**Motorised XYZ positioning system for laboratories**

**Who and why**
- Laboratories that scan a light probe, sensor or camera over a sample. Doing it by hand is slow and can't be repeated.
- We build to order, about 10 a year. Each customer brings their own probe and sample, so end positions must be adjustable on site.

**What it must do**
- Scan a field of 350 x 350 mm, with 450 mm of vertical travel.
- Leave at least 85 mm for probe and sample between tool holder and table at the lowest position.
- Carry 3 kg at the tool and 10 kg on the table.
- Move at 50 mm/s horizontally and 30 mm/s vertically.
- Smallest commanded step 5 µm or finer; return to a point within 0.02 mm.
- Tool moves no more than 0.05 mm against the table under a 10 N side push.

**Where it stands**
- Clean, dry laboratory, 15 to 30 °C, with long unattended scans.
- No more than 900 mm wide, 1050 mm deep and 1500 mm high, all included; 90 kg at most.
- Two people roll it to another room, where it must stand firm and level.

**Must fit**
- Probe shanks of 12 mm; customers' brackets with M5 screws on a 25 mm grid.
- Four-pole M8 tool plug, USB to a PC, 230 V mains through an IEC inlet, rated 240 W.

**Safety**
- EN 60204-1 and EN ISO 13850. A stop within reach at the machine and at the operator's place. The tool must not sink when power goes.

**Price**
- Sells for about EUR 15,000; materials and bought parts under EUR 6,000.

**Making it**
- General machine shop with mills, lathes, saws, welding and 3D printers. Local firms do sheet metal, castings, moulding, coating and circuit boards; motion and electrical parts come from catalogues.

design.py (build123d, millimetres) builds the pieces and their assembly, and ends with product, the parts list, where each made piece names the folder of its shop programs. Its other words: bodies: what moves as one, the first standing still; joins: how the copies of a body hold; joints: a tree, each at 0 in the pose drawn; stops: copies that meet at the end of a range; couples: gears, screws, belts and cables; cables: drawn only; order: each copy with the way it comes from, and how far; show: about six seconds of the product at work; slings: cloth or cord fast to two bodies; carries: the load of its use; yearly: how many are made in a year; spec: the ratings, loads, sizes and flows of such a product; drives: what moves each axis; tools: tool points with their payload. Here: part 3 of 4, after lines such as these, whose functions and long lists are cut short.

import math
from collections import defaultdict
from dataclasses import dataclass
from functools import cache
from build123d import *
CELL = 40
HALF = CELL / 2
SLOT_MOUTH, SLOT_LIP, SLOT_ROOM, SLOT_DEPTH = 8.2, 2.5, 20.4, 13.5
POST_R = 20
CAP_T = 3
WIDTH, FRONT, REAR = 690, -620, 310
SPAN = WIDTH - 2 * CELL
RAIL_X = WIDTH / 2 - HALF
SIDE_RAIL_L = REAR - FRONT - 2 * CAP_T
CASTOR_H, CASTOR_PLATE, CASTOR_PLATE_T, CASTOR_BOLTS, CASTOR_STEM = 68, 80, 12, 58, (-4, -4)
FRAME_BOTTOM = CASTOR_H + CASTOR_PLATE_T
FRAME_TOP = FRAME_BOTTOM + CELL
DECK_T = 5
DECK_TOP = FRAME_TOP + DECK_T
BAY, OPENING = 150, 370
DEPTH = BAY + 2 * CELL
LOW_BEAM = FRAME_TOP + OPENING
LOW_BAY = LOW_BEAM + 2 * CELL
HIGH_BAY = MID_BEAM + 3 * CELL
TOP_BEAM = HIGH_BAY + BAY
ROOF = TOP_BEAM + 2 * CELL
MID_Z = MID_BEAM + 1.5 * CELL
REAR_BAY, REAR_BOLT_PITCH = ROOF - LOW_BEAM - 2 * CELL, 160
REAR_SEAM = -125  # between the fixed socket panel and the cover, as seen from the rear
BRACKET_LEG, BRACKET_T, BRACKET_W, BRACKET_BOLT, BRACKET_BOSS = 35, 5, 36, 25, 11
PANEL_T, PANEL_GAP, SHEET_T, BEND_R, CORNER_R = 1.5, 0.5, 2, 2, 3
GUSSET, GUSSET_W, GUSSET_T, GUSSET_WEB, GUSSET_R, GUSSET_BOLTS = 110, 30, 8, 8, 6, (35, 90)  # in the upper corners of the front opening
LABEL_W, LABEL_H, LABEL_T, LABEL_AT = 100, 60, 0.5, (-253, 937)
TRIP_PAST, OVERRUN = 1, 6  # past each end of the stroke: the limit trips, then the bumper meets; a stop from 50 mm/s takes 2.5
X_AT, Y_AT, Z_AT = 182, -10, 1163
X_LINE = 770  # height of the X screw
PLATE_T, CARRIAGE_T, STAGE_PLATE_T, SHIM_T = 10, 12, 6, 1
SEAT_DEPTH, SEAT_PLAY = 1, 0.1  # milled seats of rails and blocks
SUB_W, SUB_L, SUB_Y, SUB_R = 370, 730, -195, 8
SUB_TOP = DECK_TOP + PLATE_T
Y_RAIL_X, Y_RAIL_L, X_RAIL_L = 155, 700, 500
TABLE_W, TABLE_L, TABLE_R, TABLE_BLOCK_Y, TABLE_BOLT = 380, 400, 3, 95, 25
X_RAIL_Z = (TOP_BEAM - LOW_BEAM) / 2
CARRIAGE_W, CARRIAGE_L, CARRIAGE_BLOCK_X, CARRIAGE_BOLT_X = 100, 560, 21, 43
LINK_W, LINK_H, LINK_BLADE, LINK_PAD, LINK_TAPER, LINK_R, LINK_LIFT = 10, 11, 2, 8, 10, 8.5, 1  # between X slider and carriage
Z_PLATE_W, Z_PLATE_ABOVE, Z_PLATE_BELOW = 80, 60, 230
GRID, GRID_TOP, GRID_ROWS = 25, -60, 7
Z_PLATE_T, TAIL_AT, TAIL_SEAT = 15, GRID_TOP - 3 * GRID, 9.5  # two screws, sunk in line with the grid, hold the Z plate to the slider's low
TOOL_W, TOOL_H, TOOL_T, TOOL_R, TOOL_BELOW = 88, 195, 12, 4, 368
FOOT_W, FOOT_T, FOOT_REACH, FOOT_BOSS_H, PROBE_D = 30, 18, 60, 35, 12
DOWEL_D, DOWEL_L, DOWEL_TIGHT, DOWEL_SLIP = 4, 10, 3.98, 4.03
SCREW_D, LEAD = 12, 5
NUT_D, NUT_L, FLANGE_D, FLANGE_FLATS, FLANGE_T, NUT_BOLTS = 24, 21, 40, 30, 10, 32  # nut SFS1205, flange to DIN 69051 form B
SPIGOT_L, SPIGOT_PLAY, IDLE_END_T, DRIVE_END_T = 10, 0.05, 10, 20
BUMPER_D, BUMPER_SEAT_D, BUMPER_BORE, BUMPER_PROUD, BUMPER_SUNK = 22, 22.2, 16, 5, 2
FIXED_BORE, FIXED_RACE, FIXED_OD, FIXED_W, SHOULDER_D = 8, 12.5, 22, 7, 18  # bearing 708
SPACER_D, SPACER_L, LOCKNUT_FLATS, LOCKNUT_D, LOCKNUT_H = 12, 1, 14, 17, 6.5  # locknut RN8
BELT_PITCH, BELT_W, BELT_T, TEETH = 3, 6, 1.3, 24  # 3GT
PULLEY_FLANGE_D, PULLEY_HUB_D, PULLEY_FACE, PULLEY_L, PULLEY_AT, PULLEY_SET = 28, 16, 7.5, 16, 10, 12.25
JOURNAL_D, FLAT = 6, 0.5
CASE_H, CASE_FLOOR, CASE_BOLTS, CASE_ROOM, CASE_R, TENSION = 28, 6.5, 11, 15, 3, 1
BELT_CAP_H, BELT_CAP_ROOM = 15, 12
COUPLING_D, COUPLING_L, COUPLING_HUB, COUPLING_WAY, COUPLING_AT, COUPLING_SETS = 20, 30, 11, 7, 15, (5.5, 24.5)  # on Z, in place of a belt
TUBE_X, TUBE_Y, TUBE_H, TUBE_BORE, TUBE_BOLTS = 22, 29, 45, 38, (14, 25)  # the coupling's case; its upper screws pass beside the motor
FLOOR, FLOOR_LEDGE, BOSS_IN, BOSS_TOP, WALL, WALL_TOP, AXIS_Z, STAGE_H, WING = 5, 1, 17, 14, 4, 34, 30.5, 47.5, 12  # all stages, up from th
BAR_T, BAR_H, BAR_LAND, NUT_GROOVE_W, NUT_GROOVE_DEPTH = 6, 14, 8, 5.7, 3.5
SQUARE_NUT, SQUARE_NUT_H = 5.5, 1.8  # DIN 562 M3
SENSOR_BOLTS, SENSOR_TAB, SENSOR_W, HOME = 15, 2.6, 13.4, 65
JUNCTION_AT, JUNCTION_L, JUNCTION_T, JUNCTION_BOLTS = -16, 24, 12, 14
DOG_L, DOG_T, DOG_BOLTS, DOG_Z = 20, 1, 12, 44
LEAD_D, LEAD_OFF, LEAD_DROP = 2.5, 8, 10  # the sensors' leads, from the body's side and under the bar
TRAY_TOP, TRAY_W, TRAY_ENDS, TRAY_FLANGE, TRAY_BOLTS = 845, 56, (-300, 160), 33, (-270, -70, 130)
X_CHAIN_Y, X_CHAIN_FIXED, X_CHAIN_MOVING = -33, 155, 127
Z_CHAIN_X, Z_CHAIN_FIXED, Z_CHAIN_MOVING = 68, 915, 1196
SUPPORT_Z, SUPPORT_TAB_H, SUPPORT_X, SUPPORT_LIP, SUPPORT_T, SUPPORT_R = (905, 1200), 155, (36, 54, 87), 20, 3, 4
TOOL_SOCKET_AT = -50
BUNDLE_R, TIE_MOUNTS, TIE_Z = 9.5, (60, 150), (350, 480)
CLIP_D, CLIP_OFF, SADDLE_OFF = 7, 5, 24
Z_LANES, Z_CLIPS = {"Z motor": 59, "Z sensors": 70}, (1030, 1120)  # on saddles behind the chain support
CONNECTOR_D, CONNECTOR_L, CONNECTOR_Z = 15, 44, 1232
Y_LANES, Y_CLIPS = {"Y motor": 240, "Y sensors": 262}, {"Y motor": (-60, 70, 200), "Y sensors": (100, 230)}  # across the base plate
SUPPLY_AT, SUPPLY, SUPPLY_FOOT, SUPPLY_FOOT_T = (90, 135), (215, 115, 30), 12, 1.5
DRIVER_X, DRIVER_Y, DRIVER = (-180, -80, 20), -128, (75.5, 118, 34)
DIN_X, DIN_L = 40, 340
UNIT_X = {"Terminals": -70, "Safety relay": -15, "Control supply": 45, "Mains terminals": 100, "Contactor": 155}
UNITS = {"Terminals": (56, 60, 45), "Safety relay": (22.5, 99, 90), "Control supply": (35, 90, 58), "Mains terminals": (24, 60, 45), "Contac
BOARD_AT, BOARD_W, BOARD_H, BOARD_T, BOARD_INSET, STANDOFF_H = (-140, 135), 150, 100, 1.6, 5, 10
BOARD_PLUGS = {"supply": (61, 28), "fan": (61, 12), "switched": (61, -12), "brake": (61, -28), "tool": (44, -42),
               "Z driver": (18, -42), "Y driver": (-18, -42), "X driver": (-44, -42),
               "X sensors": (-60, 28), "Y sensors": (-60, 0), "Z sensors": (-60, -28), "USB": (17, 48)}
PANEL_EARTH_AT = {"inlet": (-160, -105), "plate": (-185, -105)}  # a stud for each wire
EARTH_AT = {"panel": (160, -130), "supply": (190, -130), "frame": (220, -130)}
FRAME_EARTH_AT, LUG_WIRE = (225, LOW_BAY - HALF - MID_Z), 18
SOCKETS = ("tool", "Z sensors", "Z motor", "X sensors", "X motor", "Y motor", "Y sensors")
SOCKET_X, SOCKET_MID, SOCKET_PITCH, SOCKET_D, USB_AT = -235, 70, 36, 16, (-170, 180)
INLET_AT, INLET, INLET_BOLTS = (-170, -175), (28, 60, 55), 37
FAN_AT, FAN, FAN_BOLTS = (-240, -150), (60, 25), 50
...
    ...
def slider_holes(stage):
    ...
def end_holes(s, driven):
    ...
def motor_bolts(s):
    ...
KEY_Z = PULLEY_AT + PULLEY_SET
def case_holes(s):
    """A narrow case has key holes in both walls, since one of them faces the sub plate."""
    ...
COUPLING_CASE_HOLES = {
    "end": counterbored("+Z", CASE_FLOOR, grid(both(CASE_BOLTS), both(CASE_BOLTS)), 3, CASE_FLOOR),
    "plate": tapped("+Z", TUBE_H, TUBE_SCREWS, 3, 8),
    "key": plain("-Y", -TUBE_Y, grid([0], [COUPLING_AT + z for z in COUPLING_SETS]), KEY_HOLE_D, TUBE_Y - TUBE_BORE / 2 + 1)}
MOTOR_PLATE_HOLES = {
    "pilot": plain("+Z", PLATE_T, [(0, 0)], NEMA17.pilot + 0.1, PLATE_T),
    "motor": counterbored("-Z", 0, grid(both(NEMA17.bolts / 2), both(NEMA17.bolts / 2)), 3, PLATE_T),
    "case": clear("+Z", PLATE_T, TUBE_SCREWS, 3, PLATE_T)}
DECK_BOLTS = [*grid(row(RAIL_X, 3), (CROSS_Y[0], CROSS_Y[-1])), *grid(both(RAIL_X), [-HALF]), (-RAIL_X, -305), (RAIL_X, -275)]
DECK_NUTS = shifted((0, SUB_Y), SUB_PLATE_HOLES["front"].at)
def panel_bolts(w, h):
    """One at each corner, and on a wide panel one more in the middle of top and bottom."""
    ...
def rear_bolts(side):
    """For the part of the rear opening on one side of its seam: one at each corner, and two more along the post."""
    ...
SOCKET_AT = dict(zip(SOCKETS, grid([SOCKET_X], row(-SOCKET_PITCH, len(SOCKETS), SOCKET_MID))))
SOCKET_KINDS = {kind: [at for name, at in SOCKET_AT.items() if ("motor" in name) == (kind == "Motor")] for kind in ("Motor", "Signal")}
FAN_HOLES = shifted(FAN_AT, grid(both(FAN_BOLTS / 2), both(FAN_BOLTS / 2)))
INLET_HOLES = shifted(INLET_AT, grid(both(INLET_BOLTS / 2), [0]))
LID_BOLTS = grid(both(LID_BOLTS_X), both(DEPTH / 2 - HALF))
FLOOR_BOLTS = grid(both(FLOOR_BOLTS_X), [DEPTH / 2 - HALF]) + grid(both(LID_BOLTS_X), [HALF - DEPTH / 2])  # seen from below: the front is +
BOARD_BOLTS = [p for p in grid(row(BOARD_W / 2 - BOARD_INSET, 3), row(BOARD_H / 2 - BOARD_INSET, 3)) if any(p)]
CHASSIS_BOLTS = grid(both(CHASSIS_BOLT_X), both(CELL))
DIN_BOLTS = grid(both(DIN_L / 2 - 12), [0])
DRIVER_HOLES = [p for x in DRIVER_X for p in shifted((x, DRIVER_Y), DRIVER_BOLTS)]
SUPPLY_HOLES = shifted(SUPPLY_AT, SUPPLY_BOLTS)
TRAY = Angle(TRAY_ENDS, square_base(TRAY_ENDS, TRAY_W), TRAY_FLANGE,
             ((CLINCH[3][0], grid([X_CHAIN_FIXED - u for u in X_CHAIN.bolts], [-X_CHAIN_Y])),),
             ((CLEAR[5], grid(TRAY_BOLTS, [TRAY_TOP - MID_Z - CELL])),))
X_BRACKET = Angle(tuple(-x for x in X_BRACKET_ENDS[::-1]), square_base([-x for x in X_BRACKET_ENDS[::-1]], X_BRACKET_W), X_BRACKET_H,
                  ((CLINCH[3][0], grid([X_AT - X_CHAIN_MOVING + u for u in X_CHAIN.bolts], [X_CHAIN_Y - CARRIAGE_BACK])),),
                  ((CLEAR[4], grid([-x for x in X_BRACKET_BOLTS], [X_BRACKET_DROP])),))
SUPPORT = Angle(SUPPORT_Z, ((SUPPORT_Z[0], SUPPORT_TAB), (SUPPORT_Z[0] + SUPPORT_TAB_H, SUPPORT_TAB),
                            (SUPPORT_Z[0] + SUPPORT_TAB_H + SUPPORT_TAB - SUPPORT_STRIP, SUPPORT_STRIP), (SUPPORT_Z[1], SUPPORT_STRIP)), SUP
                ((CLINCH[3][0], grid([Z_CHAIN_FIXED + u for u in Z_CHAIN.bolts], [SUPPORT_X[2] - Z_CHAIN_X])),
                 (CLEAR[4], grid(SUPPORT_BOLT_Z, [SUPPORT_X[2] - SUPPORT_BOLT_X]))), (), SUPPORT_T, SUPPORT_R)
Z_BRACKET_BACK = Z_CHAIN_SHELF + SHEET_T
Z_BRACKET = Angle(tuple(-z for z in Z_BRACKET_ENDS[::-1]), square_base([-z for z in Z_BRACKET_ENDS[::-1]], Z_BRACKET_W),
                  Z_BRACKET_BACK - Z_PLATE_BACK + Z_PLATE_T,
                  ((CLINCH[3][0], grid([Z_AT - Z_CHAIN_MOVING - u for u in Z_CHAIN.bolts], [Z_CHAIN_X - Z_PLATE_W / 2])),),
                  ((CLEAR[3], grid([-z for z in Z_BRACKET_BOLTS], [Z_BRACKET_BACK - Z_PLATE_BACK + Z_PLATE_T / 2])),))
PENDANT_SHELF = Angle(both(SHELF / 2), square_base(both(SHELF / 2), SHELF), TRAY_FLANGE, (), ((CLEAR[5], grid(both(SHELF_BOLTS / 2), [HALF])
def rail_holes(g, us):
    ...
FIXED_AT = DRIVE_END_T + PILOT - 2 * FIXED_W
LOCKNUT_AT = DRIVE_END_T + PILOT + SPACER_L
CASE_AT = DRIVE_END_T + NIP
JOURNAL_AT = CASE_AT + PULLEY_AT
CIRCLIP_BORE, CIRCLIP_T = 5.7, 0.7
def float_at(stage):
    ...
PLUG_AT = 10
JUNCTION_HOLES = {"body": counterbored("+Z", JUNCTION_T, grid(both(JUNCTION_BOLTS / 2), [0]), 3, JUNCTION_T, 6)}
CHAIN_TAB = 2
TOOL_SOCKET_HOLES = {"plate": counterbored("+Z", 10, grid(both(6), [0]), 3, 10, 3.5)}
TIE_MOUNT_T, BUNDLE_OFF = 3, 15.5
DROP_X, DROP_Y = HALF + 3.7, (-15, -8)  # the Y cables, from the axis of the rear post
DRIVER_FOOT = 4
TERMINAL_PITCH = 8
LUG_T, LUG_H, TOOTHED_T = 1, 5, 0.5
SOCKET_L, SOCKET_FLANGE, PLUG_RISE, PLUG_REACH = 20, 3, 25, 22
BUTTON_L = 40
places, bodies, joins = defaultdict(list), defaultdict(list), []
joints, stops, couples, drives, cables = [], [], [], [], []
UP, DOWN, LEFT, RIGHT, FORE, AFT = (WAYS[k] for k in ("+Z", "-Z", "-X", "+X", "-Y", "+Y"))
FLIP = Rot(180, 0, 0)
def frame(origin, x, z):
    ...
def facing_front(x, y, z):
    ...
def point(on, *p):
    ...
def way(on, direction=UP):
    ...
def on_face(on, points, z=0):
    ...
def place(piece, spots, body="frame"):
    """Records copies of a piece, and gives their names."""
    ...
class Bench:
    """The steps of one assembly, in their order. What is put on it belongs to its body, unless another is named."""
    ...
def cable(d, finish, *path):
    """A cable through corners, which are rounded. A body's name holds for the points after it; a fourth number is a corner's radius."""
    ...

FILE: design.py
def build_stage(stage, on, fixed, moving, thrust, speed):
    """One ball-screw stage, built aside but for its cover. Gives its bench, and where its two cables begin."""
    s, c, n, axis = stage.size, stage.carrier, stage.name, stage.name.lower()
    size, spindle, rotor = s.name, f"{axis} screw", f"{axis} motor"
    ahead, behind, up = way(on, RIGHT), way(on, LEFT), way(on)
    bench, carrier = Bench(f"{n} stage", fixed), Bench(f"{n} slider", moving)
    body = bench.put(f"{n} body", on)[0]
    bench.press("Dowel 4x10", body_holes(stage)["dowels"].spots(DOWEL_L / 2, on), body)

    rail = on * Pos(0, 0, FLOOR)
    bench.put(f"{n} inner rail", rail * Pos(-stage.length / 2, 0, 0), up)
    bench.drive("Cap screw M3x10", rail_holes(c.guide, stage.rail_bolts).seats(rail))
    for u in c.blocks:
        bench.put(f"{n} inner block", rail * Pos(stage.slider + u, 0, 0), ahead, 200, moving)

    at, line = on * Pos(stage.slider, 0, 0), on * frame((0, 0, AXIS_Z), stage.fold, RIGHT)
    flange = at * frame((-c.behind, 0, AXIS_Z), AFT, RIGHT)
    slide = carrier.put(c.name, at)[0]
    shaft, nut = carrier.step(place(f"{n} ball screw", line, spindle) + place(f"{n} ball nut", flange, moving), behind, 300)
    # The nut's flange meets the idle end's bumper; low heads leave the bumper room to give
    carrier.drive("Button screw M4x16", slider_holes(stage)["nut"].spots(-FLANGE_T, at))
    floating = line * Pos(0, 0, float_at(stage))
    carrier.step(place("Floating bearing inner ring", floating, spindle) + place("Floating bearing outer ring", floating, fixed), behind, 12)
    carrier.put("Circlip", floating * Pos(0, 0, -CIRCLIP_T), body=spindle, in_place="opened")
    bench.mount(carrier, up)

    # Each end block is tightened with the slider run up to it, so that the nut centres the bearing
    bumpers = []
    for kind, end, out in (("idle", frame((-stage.length, 0, 0), AFT, RIGHT), behind), ("drive", frame((0, 0, 0), FORE, LEFT), ahead)):
        aside, end = Bench(f"{n} {kind} end", fixed), on * end
        holder = aside.put(f"{size} {kind} end", end)[0]
        bumpers += aside.glue("Bumper", [end * Pos(0, AXIS_Z, SPIGOT_L - BUMPER_SUNK)], holder)
        bench.mount(aside, out, 70)
        bench.drive("Cap screw M4x25" if kind == "drive" else "Cap screw M4x16", end_holes(s, kind == "drive")["body"].seats(end))
    for z in (FIXED_AT, FIXED_AT + FIXED_W):
        ring = line * Pos(0, 0, z)
        bench.step(place("Fixed bearing inner ring", ring, spindle) + place("Fixed bearing outer ring", ring, fixed), ahead, 45)
    bench.put("Bearing spacer", line * Pos(0, 0, LOCKNUT_AT - SPACER_L), ahead, 30, spindle)
    bench.put("Locknut", line * Pos(0, 0, LOCKNUT_AT), ahead, 30, spindle)
    # Only now is the slider screwed to its blocks, with its shoulder against them
    bench.drive("Cap screw M3x16", slider_holes(stage)["blocks"].seats(at), moving, 30)

    case = line * Pos(0, 0, CASE_AT)
    if stage is Z_STAGE:
        # In line, so that no belt lies between the brake and the screw. Each hub has a set screw on the flat, and a second a quarter turn away.
        bench.put("Coupling case", case, ahead, 60)
        bench.drive("Cap screw M3x10", COUPLING_CASE_HOLES["end"].seats(case), travel=TUBE_H)
        coupling, seat = case * Pos(0, 0, COUPLING_AT), case * Pos(0, 0, TUBE_H)
        hubs, aside = list(zip((JOURNAL_D, s.motor.shaft), COUPLING_SETS)), Bench(f"{n} coupling", spindle)
        aside.put("Coupling", coupling)
        aside.drive("Set screw M3x5", [coupling * frame((-d / 2 - 5, 0, z), AFT, LEFT) for d, z in hubs])
        bench.mount(aside, ahead, 50)
        flats = [coupling * frame((0, FLAT - d / 2 - 5, z), RIGHT, FORE) for d, z in hubs]
        bench.drive("Set screw M3x5", flats[:1], spindle, TUBE_Y)
        motor, aside = seat * Pos(0, 0, PLATE_T) * Rot(0, 180, 0), Bench(f"{n} motor on its plate", fixed)
        aside.put("Motor plate", seat)
        stator, armature = place(f"{n} motor stator", motor, fixed)[0], place(f"{n} motor rotor", motor, spindle)[0]
        aside.step([stator, armature], ahead, 30)
        aside.drive(f"Cap screw {s.motor.screw}", MOTOR_PLATE_HOLES["motor"].seats(seat))
        bench.mount(aside, ahead, 50)
        # Tightened once the coupling has centred the motor
        bench.drive("Cap screw M3x16", MOTOR_PLATE_HOLES["case"].seats(seat))
        bench.drive("Set screw M3x5", flats[1:], spindle, TUBE_Y)
    else:
        motor = case * Pos(s.centres, 0, s.sunk)
        bench.put(f"{size} belt case", case, ahead, 40)
        bench.drive("Cap screw M3x10", case_holes(s)["end"].seats(case))
        stator, armature = place(f"{n} motor stator", motor, fixed)[0], place(f"{n} motor rotor", motor, rotor)[0]
        bench.step([stator, armature] + (place("X motor bell", motor, fixed) if s is WIDE else []), behind, 30)
        bench.drive(f"Cap screw {s.motor.screw}", on_face(case, motor_bolts(s), CASE_FLOOR))
        # Both pulleys go on together, with the belt round them. Each has a set screw on the flat, and a second that the key reaches after a quarter turn.
        hubs, aside, pulleys = ((case, JOURNAL_D, spindle), (case * Pos(s.centres, 0, 0), s.motor.shaft, rotor)), Bench(f"{n} belt drive", fixed), []
        for piece, (hub, d, turning) in zip(("Screw pulley", f"{size} motor pulley"), hubs):
            pulleys += aside.put(piece, hub * Pos(0, 0, PULLEY_AT), ahead if pulleys else None, 30, turning)
            aside.drive("Set screw M3x5", [hub * frame((-d / 2 - 5, 0, PULLEY_AT + PULLEY_SET), AFT, LEFT)], turning)
        belt = aside.put(f"{size} belt", case * Pos(0, 0, PULLEY_AT + 1 + (PULLEY_FACE - BELT_W) / 2), in_place="wound")[0]
        bench.mount(aside, ahead, 30)
        for hub, d, turning in hubs:
            bench.drive("Set screw M3x5", [hub * frame((0, FLAT - d / 2 - 5, PULLEY_AT + PULLEY_SET), RIGHT, FORE)], turning, s.case_half)
        lid, thick, screw = ("Belt lid", SHEET_T, "Button screw M3x8") if s is WIDE else ("Belt cap", BELT_CAP_H, "Button screw M3x20")
        bench.put(lid, case * Pos(0, 0, CASE_H), ahead, 20)
        bench.drive(screw, on_face(case, s.lid_bolts, CASE_H + thick))
    if s is WIDE:
        strip = case * frame((0, -s.case_half, KEY_Z), RIGHT, FORE)
        bench.put("Case strip", strip, way(strip), 20)
        bench.drive("Button screw M3x6", case_holes(s)["strip"].spots(-PANEL_T, case))

    outward, aside = (0, s.side, 0), Bench(f"{n} sensor bar", fixed)
    bar, out = on * frame((0, s.side * s.half, BAR_Z), RIGHT, outward), way(on, outward)
    upright, sensor_bolts = Rot(0, 0, 180 if s.side > 0 else 0), [(x, 0) for u in stage.sensors for x in row(SENSOR_BOLTS, 2, u)]
    aside.put(f"{n} sensor bar", bar)
    aside.put("Square nut", on_face(bar, sensor_bolts, NUT_GROOVE_DEPTH - SQUARE_NUT_H), way(bar, DOWN), 10)
    aside.put("Sensor", [bar * Pos(u, 0, BAR_T) * upright for u in stage.sensors], out, 30)
    aside.drive("Button screw M3x8", on_face(bar, sensor_bolts, BAR_T + SENSOR_TAB))
    bench.mount(aside, out, 30)
    bench.drive("Button screw M3x10", bar_holes(stage)["body"].seats(bar))
    junction = bar * Pos(JUNCTION_AT, 0, BAR_T)
    bench.put("Sensor junction", junction, out, 30)
    bench.drive("Cap screw M3x16", JUNCTION_HOLES["body"].seats(junction))
    bench.put("Dog", at * frame((0, s.side * s.wing_half, DOG_Z), RIGHT, outward) * upright, up, 30, moving)
    bench.drive("Button screw M3x6", slider_holes(stage)["dog"].spots(-DOG_T, at), moving)
    top, low = BAR_Z - BAR_H / 2, BAR_Z - BAR_H / 2 - LEAD_DROP
    bench.glue("Lead clip", [bar * Pos(u, s.side * (BAR_Z - low), 0) for u in stage.bar_bolts[1::2]], body)
    for k, u in enumerate(reversed(stage.sensors)):
        w = s.side * (s.half + LEAD_OFF + 3 * k)
        cable(LEAD_D, "black rubber", fixed, *[point(on, x, w, z) for x, z in ((u, top), (u, low), (JUNCTION_AT, low), (JUNCTION_AT, top))])

    travel = [stage.back - stage.stroke - OVERRUN, stage.back + OVERRUN]
    joints.extend([{"name": axis, "type": "slide", "on": fixed, "moves": moving, "at": point(at, 0, 0, FLOOR + c.guide.rail_h / 2), "axis": ahead, "range": travel},
                   {"name": spindle, "type": "hinge", "on": fixed, "moves": spindle, "at": point(line, 0, 0, FIXED_AT + FIXED_W), "axis": ahead}])
    stops.extend([{"joint": axis, "at": travel[0], "between": [nut, bumpers[0]]}, {"joint": axis, "at": travel[1], "between": [slide, bumpers[1]]}])
    couples.append({"follows": spindle, "drive": axis, "ratio": -360 / LEAD, "between": [shaft, nut], "unit": True})
    if stage is not Z_STAGE:  # whose rotor turns as one with the screw
        joints.append({"name": rotor, "type": "hinge", "on": fixed, "moves": rotor, "at": point(motor, 0, 0, -4), "axis": ahead})
        couples.append({"follows": rotor, "drive": spindle, "between": pulleys[::-1], "belt": belt})
    drives.append({"joint": axis, "by": [stator, armature], "rated": thrust, "peak": 2 * thrust, "speed": speed, "brake": stage is Z_STAGE})
    lead = Vector(WAYS[MOTOR_PLUG[n]]) * (s.motor.frame / 2 + 7)
    return bench, point(motor, lead.X, lead.Y, PLUG_AT - s.motor.length), point(junction, JUNCTION_L / 2, 0, JUNCTION_T / 2)


MOTOR_PLUG = {"X": "+X", "Y": "+X", "Z": "-X"}


def fit_cover(bench, stage, on):
    bench.put(f"{stage.name} cover", on, way(on), 30)
    bench.drive("Button screw M3x6", cover_holes(stage)["ends"].seats(on))


def fit_rail(bench, name, guide, length, on, blocks, body):
    """An outer rail on its seat, with its blocks and the stops that keep them on."""
    bench.put(f"{name} rail", on, way(on), 30)
    bench.drive("Cap screw M4x14", rail_holes(guide, rail_bolts(length)).seats(on))
    for u in sorted(blocks):
        bench.put(f"{name} block", on * Pos(u, 0, 0), way(on, RIGHT), length / 2 - u + 40, body)
    ends = on_face(on, grid(stop_bolts(length), [0]))
    bench.put("Rail stop", ends, way(on), 20)
    bench.drive("Cap screw M4x12", [STOP_HOLES["screw"].seats(end)[0] for end in ends], travel=26)


def corner_brackets(on, w, h, bolts, middle=0):
    """One under each screw of a panel, with its feet on post and beam. on is the opening's middle, between the slots, with z outward."""
    brackets = []
    for x, y in bolts:
        sx, sy = -math.copysign(1, x - middle), -math.copysign(1, y)
        corner = on * frame((x - sx * BRACKET_BOSS, y - sy * BRACKET_BOSS, 0), (sx, 0, 0), (0, 0, sx * sy))
        brackets.append({"at": corner, "out": way(on),
                         **({"post": corner * frame((0, BRACKET_BOLT, 0), AFT, RIGHT)} if abs(x) > w / 2 - BRACKET_LEG else {}),
                         **({"beam": corner * frame((BRACKET_BOLT, 0, 0), RIGHT, AFT)} if abs(y) > h / 2 - BRACKET_LEG else {})})
    return brackets


def fit_beams(bench, beams, brackets):
    """The brackets go on the posts first. Each beam then comes with its nuts in it, and is laid against them."""
    def screw_to(side):
        bench.drive("Cap screw M6x14", [b[side] * Pos(0, 0, BRACKET_T) for b in brackets if side in b], travel=BRACKET_LEG + 12)

    out = brackets[0]["out"]
    bench.slot_nuts(6, [b["post"] for b in brackets if "post" in b], UP)
    bench.put("Corner bracket", [b["at"] for b in brackets if "post" in b], out, 45)
    screw_to("post")
    for piece, at in beams:
        aside = Bench(f"{piece} {len(places[piece]) + 1} with its nuts")
        aside.put(piece, at)
        aside.slot_nuts(6, [b["beam"] for b in brackets if "beam" in b and abs(b["beam"].position.Z - at.position.Z) < 2 * CELL], way(at))
        bench.mount(aside, out, 60)
    for b in brackets:
        if "post" not in b:
            bench.put("Corner bracket", b["at"], out, 45)
    screw_to("beam")


def fit_panel(bench, panel, on, bolts, thickness=PANEL_T):
    """A panel, or the bench that one was built on, in its opening. The teeth of its screws cut through the anodising, and earth it."""
    if isinstance(panel, Bench):
        bench.mount(panel, way(on), 80)
    else:
        bench.put(panel, on * Pos(0, 0, BRACKET_W / 2), way(on), 20)
    bench.drive("Serrated screw M5x12", on_face(on, bolts, BRACKET_W / 2 + thickness))


def fit_clinch_nuts(bench, bent, name, on, inner):
    """The two nuts for a chain's end, on the inner or outer face of a bent piece."""
    bench.press("Clinch nut M3", [spot if inner else spot * FLIP for spot in on_face(on, bent.base_holes[0][1], bent.t * inner)], name, travel=5)


def fit_earth(bench, spots):
    """On each earth stud a toothed washer that bites the bare sheet, then the lug of one wire, and the nut."""
    for piece, z in (("Toothed washer", 0), ("Earth lug", TOOTHED_T), ("Nut M4", TOOTHED_T + LUG_T)):
        bench.put(piece, [at * Pos(0, 0, z) for at in spots], way(spots[0]), 15)


line = Bench("machine")

# ---------------------------------------------------------------- base
crosses = [frame((-SPAN / 2, y, FRAME_BOTTOM + HALF), AFT, RIGHT) for y in CROSS_Y]
line.put("Cross member", crosses)
line.drive("Button screw M8x20", [spot for at in crosses for h in CROSS_MEMBER_HOLES.values() for spot in h.spots(-SLOT_LIP, at)])
side_rails = [frame((x, FRONT + CAP_T, FRAME_BOTTOM + HALF), RIGHT, AFT) for x in both(RAIL_X)]
for name, at in zip(line.put("Side rail", side_rails, FORE, SIDE_RAIL_L + 10), side_rails):
    aside = Bench(f"low tie on {name}")
    aside.put("Side tie", frame((at.position.X, CELL, FRAME_TOP + CELL), RIGHT, AFT))
    for spot, end in zip(SIDE_RAIL_HOLES["tie"].spots(CELL, at), (FORE, AFT)):
        aside.put("Sliding nut M8", frame(spot.position, AFT, DOWN), end, 50)
    aside.drive("Button screw M8x14", SIDE_RAIL_HOLES["tie"].spots(CELL - SLOT_LIP, at))
    line.mount(aside, AFT, REAR)
    line.press("End cap", [at * FLIP, at * Pos(0, 0, SIDE_RAIL_L)], name)
castors = []
for sx, y, turn in ((-1, CROSS_Y[0], 45), (1, CROSS_Y[0], 90), (-1, CROSS_Y[-1], 250), (1, CROSS_Y[-1], -70)):
    sy = math.copysign(1, y)
    x, y = sx * (RAIL_X - CASTOR_BOLTS / 2), y - sy * CASTOR_BOLTS / 2
    at = frame((x, y, FRAME_BOTTOM), (sx, 0, 0) if sx * sy < 0 else (0, sy, 0), DOWN)
    for spot in CASTOR_PLATE_HOLES["frame"].spots(CASTOR_PLATE_T, at):
        line.slot_nuts(6, [spot], AFT if abs(spot.position.X) > SPAN / 2 else RIGHT)
    line.put("Castor plate", at, DOWN, 20)
    line.drive("Cap screw M6x14", CASTOR_PLATE_HOLES["frame"].seats(at))
    castors.append(Pos(point(at, *CASTOR_STEM, FRAME_BOTTOM)) * Rot(0, 0, turn))

sub_plate = Pos(0, SUB_Y, DECK_TOP)
for x, y in DECK_BOLTS + shifted((0, SUB_Y), SUB_PLATE_HOLES["frame"].at):
    line.slot_nuts(6, [Pos(x, y, FRAME_TOP)], AFT if abs(x) == RAIL_X else RIGHT)
base_plate, aside = Pos(0, 0, FRAME_TOP), Bench("base plate")
aside.press("Clinch nut M6", [spot * FLIP for spot in on_face(base_plate, DECK_NUTS)], aside.put("Base plate", base_plate)[0], travel=8)
line.mount(aside, UP)
line.drive("Button screw M6x14", on_face(base_plate, DECK_BOLTS, DECK_T))

# ---------------------------------------------------------------- side frames and castors: the last work from below
side_bays = {(sx, z): frame((sx * RAIL_X, DEPTH / 2, z + BAY / 2), (0, sx, 0), (sx, 0, 0)) for sx, z in grid(both(1), (LOW_BAY, HIGH_BAY))}
for sx, at in zip(both(1), side_rails):
    x, side = sx * RAIL_X, Bench(f"{'left' if sx < 0 else 'right'} side frame")
    side.put("Post", [frame((x, y, FRAME_TOP), (-sx, 0, 0) if sx * sy < 0 else (0, sy, 0), UP) for y, sy in ((HALF, 1), (DEPTH - HALF, -1))])
    ties = [(piece, frame((x, CELL, z), RIGHT, AFT)) for piece, z in (("Side tie", LOW_BEAM + CELL), ("Middle tie", MID_Z), ("Side tie", TOP_BEAM + CELL))]
    fit_beams(side, ties, [b for z in (LOW_BAY, HIGH_BAY) for b in corner_brackets(side_bays[sx, z], BAY, BAY, panel_bolts(BAY, BAY))])
    line.mount(side, UP, 100)
    line.drive("Cap screw M8x45", SIDE_RAIL_HOLES["posts"].seats(at), travel=62)
for at in castors:
    line.step([place(f"Castor {part}", at)[0] for part in ("housing", "wheel", "pad")], DOWN, 20)

# ---------------------------------------------------------------- Y axis
y_stage = frame((0, Y_ZERO, SUB_TOP), AFT, UP)
y_bench, y_motor_lead, y_sensor_lead = build_stage(Y_STAGE, y_stage, "frame", "table", 200, 50)
fit_cover(y_bench, Y_STAGE, y_stage)
y_bench.put("Sub plate", sub_plate, DOWN, 30)
y_bench.drive("Cap screw M4x12", SUB_PLATE_HOLES["stage"].seats(sub_plate))
for x in both(Y_RAIL_X):
    fit_rail(y_bench, "Y", EG15, Y_RAIL_L, frame((x, SUB_Y, SUB_TOP - SEAT_DEPTH), AFT, UP), row(2 * TABLE_BLOCK_Y, 2, Y_AT - SUB_Y), "table")
line.mount(y_bench, UP)
line.drive("Cap screw M6x16", SUB_PLATE_HOLES["frame"].seats(sub_plate) + SUB_PLATE_HOLES["front"].seats(sub_plate))
for x, y in TABLE_RISERS:
    at = frame((x, Y_AT + y, TABLE_Z - TABLE_RISER_H), AFT, UP)
    name = line.put("Table riser", at, UP, body="table")[0]
    line.drive("Cap screw M4x16", TABLE_RISER_HOLES["block"].seats(at), "table", 40)
    if x < 0:
        line.press("Dowel 4x10", TABLE_RISER_HOLES["dowel"].spots(DOWEL_L / 2, at), name, "table")
table = Pos(0, Y_AT, TABLE_Z)
line.put("Narrow shim", [frame((x, Y_AT, TABLE_Z - SHIM_T), AFT, UP) for x in both(Y_SLIDER.seat_across)], UP, body="table")
line.put("Table", table, UP, body="table")
line.drive("Cap screw M5x16", TABLE_HOLES["risers"].seats(table), "table")
line.drive("Cap screw M4x16", TABLE_HOLES["slider"].seats(table), "table")

# ---------------------------------------------------------------- bridge
front_bays = [facing_front(0, HALF, z + BAY / 2) for z in (LOW_BAY, HIGH_BAY)]
rear_bay = frame((0, DEPTH - HALF, MID_Z), LEFT, AFT)
fit_beams(line, [(piece, frame((-SPAN / 2, HALF, z), AFT, RIGHT)) for piece, z in (("Front beam", LOW_BEAM + CELL), ("Middle beam", MID_Z), ("Front beam", TOP_BEAM + CELL))],
          [b for bay in front_bays for b in corner_brackets(bay, SPAN, BAY, panel_bolts(SPAN, BAY))])
# A gusset in each upper corner of the front opening, beside the table's path
for x, along in ((-SPAN / 2, RIGHT), (SPAN / 2, DOWN)):
    at = frame((x, HALF - GUSSET_W / 2, LOW_BEAM), along, AFT)
    for spot in [spot for h in GUSSET_HOLES.values() for spot in h.spots(GUSSET_T, at)]:
        line.slot_nuts(6, [spot], RIGHT if way(spot)[2] else UP)
    line.put("Corner gusset", at, FORE)
    line.drive("Cap screw M6x16", [spot for h in GUSSET_HOLES.values() for spot in h.seats(at)])

fit_beams(line, [("Rear beam", frame((-SPAN / 2, DEPTH - HALF, z), AFT, RIGHT)) for z in (LOW_BEAM + HALF, ROOF - HALF)],
          [b for side in both(1) for b in corner_brackets(rear_bay, SPAN, REAR_BAY, rear_bolts(side), (REAR_SEAM + side * SPAN / 2) / 2)])
for bay in front_bays:
    fit_panel(line, "Front panel", bay, panel_bolts(SPAN, BAY))
line.glue("Label", [facing_front(LABEL_AT[0], HALF - BRACKET_W / 2 - PANEL_T, LABEL_AT[1])], "Front panel-2")

# ---------------------------------------------------------------- X axis
# The upper rail is the master, and the stage plate is clocked to it. The lower rail plate hangs on two snug screws until the carriage has set it.
lower_bolts = RAIL_PLATE_HOLES["beam"].seats(facing_front(0, 0, MID_Z - X_RAIL_Z))
for z in row(2 * X_RAIL_Z, 2, MID_Z):
    at = facing_front(0, 0, z)
    line.slot_nuts(6, RAIL_PLATE_HOLES["beam"].spots(PLATE_T, at), RIGHT)
    line.put("Rail plate", at, FORE, 30)
    line.drive("Cap screw M6x12", RAIL_PLATE_HOLES["beam"].seats(at) if z > MID_Z else [lower_bolts[0], lower_bolts[-1]])
    fit_rail(line, "X", EG15_SHORT, X_RAIL_L, at * Pos(0, 0, SEAT_Z), row(2 * CARRIAGE_BLOCK_X, 2, X_AT), "carriage")
    at = facing_front(X_AT, CARRIAGE_BACK + CARRIAGE_RISER_H, z)
    name = line.put("Carriage riser", at, FORE, body="carriage")[0]
    line.drive("Cap screw M4x16", CARRIAGE_RISER_HOLES["block"].seats(at), "carriage", 45)
    if z > MID_Z:
        line.press("Dowel 4x10", CARRIAGE_RISER_HOLES["dowels"].spots(DOWEL_L / 2, at), name, "carriage")

tray, aside = frame((0, 0, TRAY_TOP), RIGHT, DOWN), Bench("chain tray")
fit_clinch_nuts(aside, TRAY, aside.put("Chain tray", tray)[0], tray, True)
x_chain = frame((X_CHAIN_FIXED, X_CHAIN_Y, TRAY_TOP), LEFT, UP)
aside.put("X chain", x_chain, UP)
aside.drive("Button screw M3x6", on_face(x_chain, grid(X_CHAIN.bolts, [0]), CHAIN_TAB))
tray_bolts = on_face(facing_front(0, 0, MID_Z + CELL), grid(TRAY_BOLTS, [0]))
line.slot_nuts(5, tray_bolts, RIGHT)
line.mount(aside, FORE)
line.drive("Button screw M5x12", [spot * Pos(0, 0, SHEET_T) for spot in tray_bolts])

stage_plate, x_stage = facing_front(X_ZERO, 0, X_LINE), facing_front(X_ZERO, -STAGE_PLATE_T, X_LINE)
line.slot_nuts(6, STAGE_PLATE_HOLES["beam"].spots(STAGE_PLATE_T, stage_plate), RIGHT)
line.put("Stage plate", stage_plate, FORE)
line.drive("Countersunk screw M6x16", STAGE_PLATE_HOLES["beam"].seats(stage_plate))
x_bench, x_motor_lead, x_sensor_lead = build_stage(X_STAGE, x_stage, "frame", "carriage", 400, 50)
line.mount(x_bench, FORE)
line.drive("Cap screw M4x12", body_holes(X_STAGE)["mount"].seats(x_stage))
fit_cover(line, X_STAGE, x_stage)
links = [x_stage * frame((X_STAGE.slider, y + LINK_W / 2, X_SLIDER.top), RIGHT, FORE) for y in both(X_SLIDER.seat_across)]
line.put("Drive link", links, FORE, body="carriage")
line.drive("Cap screw M4x14", [spot for at in links for spot in LINK_HOLES["slider"].seats(at)], "carriage")

# ---------------------------------------------------------------- Z axis
carriage, z_stage = facing_front(X_AT, CARRIAGE_BACK, MID_Z), frame((X_AT, CARRIAGE_FRONT, Z_ZERO), UP, FORE)
z_bench, z_motor_lead, z_sensor_lead = build_stage(Z_STAGE, z_stage, "carriage", "slide", 200, 30)
fit_cover(z_bench, Z_STAGE, z_stage)
z_bench.put("Carriage plate", carriage, AFT, 30)
z_bench.drive("Cap screw M4x12", CARRIAGE_HOLES["stage"].seats(carriage))
x_bracket, aside = frame((X_AT, CARRIAGE_BACK, X_CHAIN_SHELF), LEFT, DOWN), Bench("X chain bracket", "carriage")
fit_clinch_nuts(aside, X_BRACKET, aside.put("X chain bracket", x_bracket)[0], x_bracket, True)
z_bench.mount(aside, AFT, 20)
z_bench.drive("Button screw M4x10", [spot * FLIP for spot in CARRIAGE_HOLES["bracket"].spots(CARRIAGE_T + SHEET_T, carriage)])
line.mount(z_bench, FORE)
line.drive("Cap screw M5x16", CARRIAGE_HOLES["risers"].seats(carriage) + CARRIAGE_HOLES["links"].seats(carriage), "carriage")
# The carriage is run from end to end, which draws the lower rail parallel; its plate is screwed tight as the carriage passes
line.drive("Cap screw M6x12", lower_bolts[1:-1])
line.drive("Button screw M3x6", on_face(x_chain, grid([X_CHAIN.moving + u for u in X_CHAIN.bolts], [0]), 2 * X_CHAIN.radius + CHAIN_TAB), "carriage")

support, aside = frame((X_AT + SUPPORT_X[2], CARRIAGE_FRONT, 0), UP, FORE), Bench("chain support", "carriage")
fit_clinch_nuts(aside, SUPPORT, aside.put("Chain support", support)[0], support, False)
aside.glue("Cable saddle", [frame((X_AT + x, CARRIAGE_FRONT, z), UP, AFT) for x, z in grid(Z_LANES.values(), Z_CLIPS)], "Chain support-1")
line.mount(aside, RIGHT, 40)
line.drive("Button screw M4x10", CARRIAGE_HOLES["support"].spots(-SUPPORT_T, carriage), "carriage")
line.put("Lead connector", Pos(X_AT + Z_LANES["Z sensors"], CARRIAGE_FRONT + SADDLE_OFF, CONNECTOR_Z), UP, body="carriage")

z_plate = facing_front(X_AT, Z_PLATE_BACK, Z_AT)
line.press("Dowel 4x10", slider_holes(Z_STAGE)["dowels"].spots(DOWEL_L / 2, z_stage * Pos(Z_STAGE.slider, 0, 0)), "Long slider-1", "slide")
head = Bench("Z plate", "slide")
head.put("Z plate", z_plate)
z_bracket, aside = frame((X_AT + Z_PLATE_W / 2, Z_BRACKET_BACK, Z_AT), DOWN, FORE), Bench("Z chain bracket", "slide")
fit_clinch_nuts(aside, Z_BRACKET, aside.put("Z chain bracket", z_bracket)[0], z_bracket, False)
head.mount(aside, RIGHT, 20)
head.drive("Button screw M3x8", Z_PLATE_HOLES["edge"].spots(-SHEET_T, z_plate)[:2])
tool_socket = z_plate * frame((Z_PLATE_W / 2, TOOL_SOCKET_AT, Z_PLATE_T / 2), AFT, RIGHT)
head.put("Tool socket", tool_socket, RIGHT, 20)
head.drive("Cap screw M3x12", TOOL_SOCKET_HOLES["plate"].seats(tool_socket))
line.mount(head, FORE)
line.drive("Cap screw M4x20", Z_PLATE_HOLES["slider"].seats(z_plate), "slide")
line.drive("Cap screw M4x14", Z_PLATE_HOLES["tail"].seats(z_plate), "slide", 20)

z_chain = frame((X_AT + Z_CHAIN_X, CARRIAGE_FRONT - SUPPORT_T, Z_CHAIN_FIXED), UP, FORE)
line.put("Z chain", z_chain, UP, 320, "carriage")
line.drive("Button screw M3x8", on_face(z_chain, grid(Z_CHAIN.bolts, [0]), CHAIN_TAB), "carriage")
line.drive("Button screw M3x6", on_face(z_chain, grid([Z_CHAIN.moving + u for u in Z_CHAIN.bolts], [0]), 2 * Z_CHAIN.radius + CHAIN_TAB), "slide")

tool, aside = z_plate * Pos(0, -TOOL_BELOW, Z_PLATE_T), Bench("tool bracket", "slide")
foot = Pos(X_AT, Z_PLATE_BACK - Z_PLATE_T - TOOL_T - FOOT_REACH, Z_AT - TOOL_BELOW)
aside.press("Dowel 4x10", FOOT_HOLES["dowel"].spots(DOWEL_L / 2, foot), aside.put("Tool foot", foot)[0])
aside.drive("Set screw M4x8", FOOT_HOLES["clamp"].spots(0.5, foot))
aside.put("Tool bracket", tool, AFT, 20)
aside.drive("Cap screw M4x16", TOOL_HOLES["foot"].seats(tool))
line.mount(aside, FORE)
line.drive("Cap screw M5x16", on_face(z_plate, grid(both(GRID), GRID_Y[-2:]), Z_PLATE_T + TOOL_T - TOOL_SLOT_SEAT), "slide")

# ---------------------------------------------------------------- electrics
chassis, aside = frame((0, CELL, MID_Z), LEFT, AFT), Bench("electrics")
deck = chassis * Pos(0, 0, SHEET_T)
name = aside.put("Electrics plate", chassis)[0]
aside.press("Clinch nut M4", [spot * FLIP for spot in on_face(chassis, DRIVER_HOLES + SUPPLY_HOLES)], name, travel=5)
aside.press("Standoff", on_face(chassis, shifted(BOARD_AT, BOARD_BOLTS)), name)
aside.press("Earth stud", on_face(chassis, EARTH_AT.values()), name)
fit_earth(aside, [spot * Rot(0, 0, 90) for spot in on_face(deck, EARTH_AT.values())])
aside.put("Power supply", deck * Pos(*SUPPLY_AT), AFT)
aside.drive("Button screw M4x6", on_face(deck, SUPPLY_HOLES, SUPPLY_FOOT_T))
aside.put("Driver", on_face(deck, grid(DRIVER_X, [DRIVER_Y])), AFT)
aside.drive("Button screw M4x10", on_face(deck, DRIVER_HOLES, DRIVER_FOOT))
board = chassis * Pos(*BOARD_AT, STANDOFF_H)
aside.put("Controller board", board, AFT)
aside.drive("Button screw M3x8", on_face(board, BOARD_BOLTS, BOARD_T))
line.slot_nuts(5, on_face(chassis, CHASSIS_BOLTS + shifted((DIN_X, 0), DIN_BOLTS)), RIGHT)
line.mount(aside, AFT, 220)
line.drive("Button screw M5x12", on_face(deck, CHASSIS_BOLTS))
frame_earth = chassis * Pos(*FRAME_EARTH_AT) * Rot(0, 0, 90)
line.slot_nuts(5, [frame_earth], RIGHT)
line.put("Frame earth lug", frame_earth, AFT, 15)
line.drive("Button screw M5x12", [frame_earth * Pos(0, 0, LUG_T)])
aside = Bench("mounting rail")
name = aside.put("Mounting rail", deck * Pos(DIN_X, 0))[0]
for piece, x in UNIT_X.items():
    joins.append([aside.put(piece, deck * Pos(x, 0), LEFT, DIN_L)[0], name, "clamp"])
line.mount(aside, AFT, 220)
line.drive("Button screw M5x12", on_face(deck, shifted((DIN_X, 0), DIN_BOLTS), 1))

rear_in, rear_out, aside = rear_bay * Pos(0, 0, BRACKET_W / 2), rear_bay * Pos(0, 0, BRACKET_W / 2 + SHEET_T), Bench("socket panel")
name = aside.put("Socket panel", rear_in)[0]
aside.press("Clinch nut M3", [spot * FLIP for spot in on_face(rear_in, INLET_HOLES)], name, travel=5)
aside.press("Earth stud", [spot * FLIP for spot in on_face(rear_out, PANEL_EARTH_AT.values())], name)
fit_earth(aside, [spot * Rot(0, 0, -90) * FLIP for spot in on_face(rear_in, PANEL_EARTH_AT.values())])
aside.put("Mains inlet", rear_out * Pos(*INLET_AT), AFT)
aside.drive("Button screw M3x6", on_face(rear_out, INLET_HOLES, 2.5))
aside.put("Fan", rear_in * Pos(*FAN_AT) * FLIP, FORE)
aside.drive("Button screw M4x35", on_face(rear_out, FAN_HOLES))
aside.drive("Lock nut M4", [spot * FLIP for spot in on_face(rear_in, FAN_HOLES, -FAN[1])], travel=12)
for kind, ats in SOCKET_KINDS.items():
    aside.put(f"{kind} socket", on_face(rear_out, ats), AFT, 25)
aside.put("USB socket", rear_out * Pos(*USB_AT), AFT, 25)
aside.drive("Socket nut", [spot * FLIP for spot in on_face(rear_in, [*SOCKET_AT.values(), USB_AT])], travel=25)
fit_panel(line, aside, rear_bay, rear_bolts(-1), SHEET_T)
for kind, ats in SOCKET_KINDS.items():
    line.put(f"{kind} plug", on_face(rear_out, ats), AFT, 15)

button_bay, aside = side_bays.pop((-1, HIGH_BAY)), Bench("button panel")
buttons = button_bay * Pos(0, 0, BRACKET_W / 2)
aside.put("Button panel", buttons)
for piece, nut, at in (("Stop button", "Button nut", STOP_AT), ("Reset button", "Button nut", RESET_AT), ("Signal socket", "Socket nut", PENDANT_SOCKET_AT)):
    aside.put(piece, buttons * Pos(*at, SHEET_T), LEFT, 45)
    aside.put(nut, buttons * Pos(*at) * FLIP, RIGHT, 45)
fit_panel(line, aside, button_bay, panel_bolts(BAY, BAY), SHEET_T)
for bay in side_bays.values():
    fit_panel(line, "Side panel", bay, panel_bolts(BAY, BAY))
for piece, at, bolts in (("Floor panel", frame((0, DEPTH / 2, LOW_BEAM), RIGHT, DOWN), FLOOR_BOLTS), ("Top panel", Pos(0, DEPTH / 2, ROOF), LID_BOLTS)):
    line.slot_nuts(5, on_face(at, bolts), RIGHT)
    line.put(piece, at, way(at), 20)
    line.drive("Serrated screw M5x12", on_face(at, bolts, PANEL_T))
fit_panel(line, "Rear panel", rear_bay, rear_bolts(1))

shelf, pendant = frame((-WIDTH / 2, DEPTH / 2, LOW_BEAM + CELL), FORE, DOWN), Pos(-(WIDTH + SHELF) / 2, DEPTH / 2, LOW_BEAM + CELL)
shelf_bolts = [shelf * frame((x, 0, z), RIGHT, AFT) for x, z in PENDANT_SHELF.flange_holes[0][1]]
line.slot_nuts(5, shelf_bolts, AFT)
line.put("Pendant shelf", shelf, LEFT, 20)
line.drive("Button screw M5x12", [spot * Pos(0, 0, SHEET_T) for spot in shelf_bolts])
line.step(place("Pendant box", pendant) + place("Pendant button", pendant * Pos(0, 0, PENDANT_H)), UP, 30)
joins.append(["Pendant box-1", "Pendant shelf-1", "rests"])
pendant_plug = buttons * Pos(*PENDANT_SOCKET_AT, SHEET_T) * Rot(0, 0, 90)
line.put("Signal plug", pendant_plug, LEFT, 15)

saddles = [frame((WIDTH / 2, y, MID_Z), FORE, RIGHT) for y in TIE_MOUNTS]
line.slot_nuts(5, saddles, AFT)
line.put("Tie mount", saddles, RIGHT, 20)
line.drive("Button screw M5x12", [at * Pos(0, 0, TIE_MOUNT_T) for at in saddles])
line.glue("Cable clip", [Pos(x, y, DECK_TOP) for name, y in Y_LANES.items() for x in Y_CLIPS[name]], "Base plate-1")
for z in TIE_Z:
    joins.append([line.put("Cable tie", Pos(RAIL_X, DEPTH - HALF, z), in_place="tied")[0], "Post-4", "tie"])


# ================================================================ cables
def to_plug(name, z, rise=0):
    """The last points of a cable: flat round the right rear post at a height z, then into its plug."""
    x, y, end = point(rear_out, SOCKET_AT[name][0] - PLUG_REACH, SOCKET_AT[name][1], PLUG_RISE)
    off = DROP_X - HALF
    return [(WIDTH / 2 + off, DEPTH + off, z, POST_R + off), (x + 44, DEPTH + off, z + rise), (x + 20, y, end), (x, y, end)]


def in_bundle(name):
    """The way round the front post and along the middle tie, with each cable in its own lane."""
    turn = math.radians({"tool": 90, "Z sensors": 18, "Z motor": 162, "X sensors": 234, "X motor": 306}[name])
    out, z, flat = 5.6 * math.cos(turn), MID_Z + 5.6 * math.sin(turn), MID_Z + 14 - 7 * SOCKETS.index(name)
    x = WIDTH / 2 + BUNDLE_OFF + out
    return [(x, -15 - out, z + 16), (x, 40, z), (x, TIE_MOUNTS[1] + 22, z), (RAIL_X + DROP_X, DEPTH - 30, flat), *to_plug(name, flat)]


def in_x_chain(lane):
    """From the moving end of the X chain, through it, and along the tray."""
    c, low = X_CHAIN, X_CHAIN.height / 2
    return [point(x_chain, c.moving, lane, low + 2 * c.radius), (*point(x_chain, c.loop + c.radius, lane, low + 2 * c.radius), c.radius), "frame",
            (*point(x_chain, c.loop + c.radius, lane, low), c.radius), point(x_chain, 0, lane, low), point(x_chain, -45, lane, low)]


BLACK = "black rubber"
upper_run = X_CHAIN_SHELF + X_CHAIN.height / 2
clipped, clips_end = CARRIAGE_FRONT + SADDLE_OFF, Z_CLIPS[0] - 25
(x, y, z), lane = z_motor_lead, X_AT + Z_LANES["Z motor"]
cable(7, BLACK, "carriage", z_motor_lead, (x, clipped, z), (lane - 9, clipped, z), (lane - 9, clipped, CONNECTOR_Z - 42),
      (lane, clipped, CONNECTOR_Z - 82), (lane, clipped, clips_end), (lane, clipped + 7, upper_run),
      (X_AT - 10, X_CHAIN_Y + 9, upper_run), *in_x_chain(-9), (310, -12, 822), *in_bundle("Z motor"))
(x, y, z), lane = z_sensor_lead, X_AT + Z_LANES["Z sensors"]
cable(5, BLACK, "carriage", z_sensor_lead, (x, y, z + 60), (lane, clipped, z + 60), (lane, clipped, clips_end),
      (lane, -58, upper_run), (X_AT - 10, X_CHAIN_Y, upper_run), *in_x_chain(0), (310, -22, 822), *in_bundle("Z sensors"))
c, low = Z_CHAIN, Z_CHAIN.height / 2
x, y, z = point(tool_socket, 13, 0, 5)
cable(4, BLACK, "slide", (x, y, z), (x, y, z + 18), point(z_chain, c.moving - 22, 0, low + 2 * c.radius), point(z_chain, c.moving, 0, low + 2 * c.radius),
      (*point(z_chain, c.loop + c.radius, 0, low + 2 * c.radius), c.radius), "carriage", (*point(z_chain, c.loop + c.radius, 0, low), c.radius),
      point(z_chain, 0, 0, low), point(z_chain, -35, 0, low), (X_AT + Z_CHAIN_X, -50, Z_CHAIN_FIXED - 35), (X_AT + 25, -50, upper_run - 8),
      (X_AT - 20, X_CHAIN_Y - 8, upper_run), *in_x_chain(8), (310, -17, 830), *in_bundle("tool"))
x, y, z = x_sensor_lead
cable(5, BLACK, x_sensor_lead, (x + 25, y, z), (318, -13, z - 2), *in_bundle("X sensors"))
x, y, z = x_motor_lead
cable(6, BLACK, x_motor_lead, (x, y, z - 24), (322, y, z - 24), (322, -20, MID_Z + 8), *in_bundle("X motor"))
drop, lying = RAIL_X + DROP_X, DECK_TOP + CLIP_OFF
for name, d, y, z, loop in (
        ("Y sensors", 5, DEPTH - HALF + DROP_Y[1], MID_Z - 44,
         [(drop, DEPTH - HALF + DROP_Y[1], 338, 20), (drop + 4, 318, 240, 100), (drop - 4, 295, lying + 4, 40), (280, Y_LANES["Y sensors"], lying, 30),
          (y_sensor_lead[0], Y_LANES["Y sensors"], lying, 40), (y_sensor_lead[0], 185, y_sensor_lead[2]), y_sensor_lead]),
        ("Y motor", 6, DEPTH - HALF + DROP_Y[0], MID_Z - 32,
         [(drop, DEPTH - HALF + DROP_Y[0], 210, 25), (drop, 145, 210, 25), (275, 140, 210, 30), (255, Y_LANES["Y motor"], lying, 35),
          (-120, Y_LANES["Y motor"], lying, 35), (-120, 185, y_motor_lead[2]), (-120, *y_motor_lead[1:]), y_motor_lead])):
    cable(d, BLACK, *to_plug(name, z, 8)[::-1], (drop, y, z - 36), *loop)
(x, y, z), gland = point(pendant_plug, -PLUG_REACH, 0, PLUG_RISE), point(pendant, 0, PENDANT / 2 + PENDANT_GLAND, PENDANT_H / 2)
one_turn = [(x, y), (x, y + 2 * COIL_R), (x - 2 * COIL_R, y + 2 * COIL_R), (x - 2 * COIL_R, y)]
coil = [(*one_turn[k % 4], z - 35 - COIL_PITCH * k / 4, COIL_R) for k in range(4 * COIL_TURNS + 2)]
cable(5, BLACK, (x, y, z), *coil, (gland[0], y + 2 * COIL_R, gland[2]), gland)


def wire(d, finish, start, end, level):
    """Inside the box: off one terminal, across at a level over the electrics plate, and on to the other."""
    cable(d, finish, *[point(chassis, *p) for p in (start, (*start[:2], level), (*end[:2], level), end)])


def supply_pin(k):
    return SUPPLY_AT[0] + SUPPLY[0] / 2 - 7, SUPPLY_AT[1] + 36 - 12 * k, SHEET_T + 22


def unit_pin(name, x, y):
    return UNIT_X[name] + x, y, SHEET_T + UNITS[name][2]


def terminal(k, y):
    """0 to 2: a fuse for each driver; 3 and 4: 0 V of both supplies; 5 and 6: the control's 24 V."""
    return unit_pin("Terminals", TERMINAL_PITCH * (k - 3), y)


def relay_pin(x, y):
    return unit_pin("Safety relay", x, y)


def earth_pin(name):
    return EARTH_AT[name][0], EARTH_AT[name][1] + LUG_WIRE, SHEET_T + TOOTHED_T + LUG_H


def driver_pin(name, y):
    return DRIVER_X["XYZ".index(name)] + DRIVER[0] / 2 - 6, DRIVER_Y + y, SHEET_T + 24


def board_plug(name, y=0):
    return (*shifted(BOARD_AT, shifted((0, y), [BOARD_PLUGS[name]]))[0], STANDOFF_H + BOARD_T)


def behind_panel(at, depth):
    return (*at, DEPTH - CELL - HALF + BRACKET_W / 2 - depth)


def inlet_pin(x):
    return behind_panel((INLET_AT[0] + x, INLET_AT[1] - 20), INLET[2] - SHEET_T)


def panel_earth_pin(name):
    return behind_panel((PANEL_EARTH_AT[name][0], PANEL_EARTH_AT[name][1] - LUG_WIRE), TOOTHED_T + LUG_H)


def socket_pin(name, x=0):
    return behind_panel((SOCKET_AT[name][0] + x, SOCKET_AT[name][1]), SOCKET_L - SHEET_T)


RED, BLUE, BROWN, EARTH, GREY = "red plastic", "blue plastic", "brown plastic", "#7fb52a plastic", "grey plastic"
for k, core in enumerate((BROWN, BLUE)):
    x = TERMINAL_PITCH * (k - 1)
    wire(2.5, core, inlet_pin(16 * k - 8), unit_pin("Mains terminals", x, -24), 100 - 5 * k)
    wire(2.5, core, unit_pin("Mains terminals", x, -10), unit_pin("Control supply", x + 4, -38), 74 + 5 * k)
    wire(2.5, core, unit_pin("Mains terminals", x, 24), unit_pin("Contactor", x - 8, 22), 86 + 5 * k)
    wire(2.5, core, unit_pin("Contactor", x - 8, -22), supply_pin(k), 96 + 5 * k)
wire(2.5, EARTH, inlet_pin(0), panel_earth_pin("inlet"), 105)
wire(2.5, EARTH, panel_earth_pin("plate"), earth_pin("panel"), 140)
wire(2.5, EARTH, earth_pin("supply"), supply_pin(2), 106)
wire(2.5, EARTH, earth_pin("frame"), (FRAME_EARTH_AT[0], FRAME_EARTH_AT[1] + LUG_WIRE, LUG_H), 30)
wire(3.4, RED, supply_pin(6), terminal(1, 24), 112)
wire(3.4, BLUE, supply_pin(4), terminal(4, 24), 118)
wire(2, RED, unit_pin("Control supply", -4, 38), terminal(6, 24), 100)
wire(2, BLUE, unit_pin("Control supply", 4, 38), terminal(4, 10), 104)
wire(2, RED, terminal(6, 10), relay_pin(-6, 42), 108)
wire(2, BLUE, terminal(3, 10), relay_pin(-6, 30), 114)
wire(2, RED, terminal(6, -10), relay_pin(-6, -42), 108)  # to one side of its three contacts
wire(2, RED, relay_pin(6, -42), unit_pin("Contactor", 16, -22), 112)
wire(2, BLUE, unit_pin("Contactor", 16, 22), terminal(4, 0), 122)
for k, name in enumerate("XYZ"):
    wire(2.5, RED, terminal(k, -24), driver_pin(name, -42), 60 + 8 * k)
    wire(2.5, BLUE, terminal(3 + k % 2, -24 if k < 2 else -12), driver_pin(name, -36), 86 + 4 * k)
    wire(5, GREY, driver_pin(name, -22), socket_pin(f"{name} motor"), 120 + 8 * k)
    wire(4, GREY, board_plug(f"{name} driver"), driver_pin(name, 28), (44, 49, 104)[k])
    wire(4, GREY, board_plug(f"{name} sensors"), socket_pin(f"{name} sensors"), 70 + 12 * k)
wire(2, RED, terminal(5, 24), board_plug("supply", -1.25), 96)
wire(2, BLUE, terminal(3, 24), board_plug("supply", 1.25), 100)
wire(2, RED, relay_pin(-6, -30), board_plug("switched", -2.5), 110)
wire(2, RED, relay_pin(6, -30), board_plug("switched"), 116)
wire(2, BLUE, terminal(3, 0), board_plug("switched", 2.5), 72)
wire(3, GREY, board_plug("brake"), socket_pin("Z motor", 4.5), 112)
wire(4, GREY, board_plug("tool"), socket_pin("tool"), 106)
wire(4, GREY, board_plug("USB"), behind_panel(USB_AT, SOCKET_L - SHEET_T), 90)
wire(3, GREY, board_plug("fan"), behind_panel((FAN_AT[0], FAN_AT[1] + 29), FAN[1]), 124)


def behind_buttons(at, depth, k):
    """The end of a lead on a button or socket, and the point where it turns."""
    return [point(buttons, at[0], at[1] + k, SHEET_T - z) for z in (depth, BUTTON_L + 22)]


def to_unit(ends, pin, level):
    (x, _, z), (u, v, w) = ends[-1], point(chassis, *pin[:2], level)
    cable(2, RED, *ends, (x, v, z), (u, v, w), point(chassis, *pin))


# Each of two channels runs from the relay through the stop button and the pendant, and back; the reset runs through the contactor's mirror contact
for k in both(2.5):
    to_unit(behind_buttons(STOP_AT, BUTTON_L, 4 + k), relay_pin(6, 42 + k), 132 + k)
    cable(2, RED, *behind_buttons(STOP_AT, BUTTON_L, k - 4), *behind_buttons(PENDANT_SOCKET_AT, SOCKET_L, k / 2 + 2.5)[::-1])
    to_unit(behind_buttons(PENDANT_SOCKET_AT, SOCKET_L, k / 2 - 2.5), relay_pin(6, 30 + k), 144 + k)
to_unit(behind_buttons(RESET_AT, BUTTON_L, 2.5), relay_pin(6, 18), 126)
to_unit(behind_buttons(RESET_AT, BUTTON_L, -2.5), unit_pin("Contactor", 8, 22), 100)
wire(2, RED, unit_pin("Contactor", 8, -22), relay_pin(-6, 18), 118)


# ================================================================ pieces
def made(piece, material, finish):
    return {piece: {"folder": piece.lower().replace(" ", "_"), "material": material, "finish": finish}}


def bought(name, finish, grams, material=None, threads=(), **more):
    return {"bought": name, "finish": finish, "grams": grams, **({"material": material} if material else {}), **({"threads": list(threads)} if threads else {}), **more}


def thread(d, pitch, start, end, male=False):
    return {"male": male, "d": d, "pitch": pitch, "from": start, "to": end}


def tapped_at(points, m, z, depth):
    return [thread(m, PITCH[m], (x, y, z), (x, y, z + depth)) for x, y in points]


def guide_pieces(name, g, length):
    unit = f"linear guide {g.name}, light preload, class H, rail {length} with two ball blocks"
    return {f"{name} rail": bought(unit, "steel", round(g.grams_a_mm * length), "bearing steel 100Cr6"),
            f"{name} block": bought(unit, "steel", g.grams, "bearing steel 100Cr6", tapped_at(g.bolts([0]), g.block_m, g.height, -g.block_depth))}

def stage_pieces(stage, motor, grams):
    n, m = stage.name, stage.size.motor
    unit = f"ball screw {SCREW_D} x {LEAD} C7 with flanged nut SFS1205, ends machined, {JOURNAL_AT + PULLEY_L - float_at(stage) + 3:.0f} long"
    flange = tapped_at(grid(both(m.bolts / 2), both(m.bolts / 2)), m.m, 0, -m.depth)
    return {**guide_pieces(f"{n} inner", stage.carrier.guide, stage.rail),
            f"{n} ball screw": bought(unit, "steel", round(0.8 * stage.length), "hardened shaft steel", [thread(8, 1, (0, 0, JOURNAL_AT), (0, 0, LOCKNUT_AT - 1.5), True)]),
            f"{n} ball nut": bought(unit, "steel", 120, "bearing steel 100Cr6"),
            f"{n} motor stator": bought(motor, "black paint", grams[0], "steel", () if m is NEMA23 else flange),
            f"{n} motor rotor": bought(motor, "steel", grams[1], "steel"),
            **({"X motor bell": bought(motor, "aluminium", 110, "aluminium A380", flange)} if m is NEMA23 else {})}


PROFILE, PLATE, SHEET, STAINLESS, ACETAL = "aluminium 6063-T6", "aluminium 6061-T6", "aluminium 5052-H32", "stainless steel 304", "acetal (POM)"
BRIGHT, DARK, PALE = "aluminium", "#232327 anodised aluminium", "#dcdcec anodised aluminium"
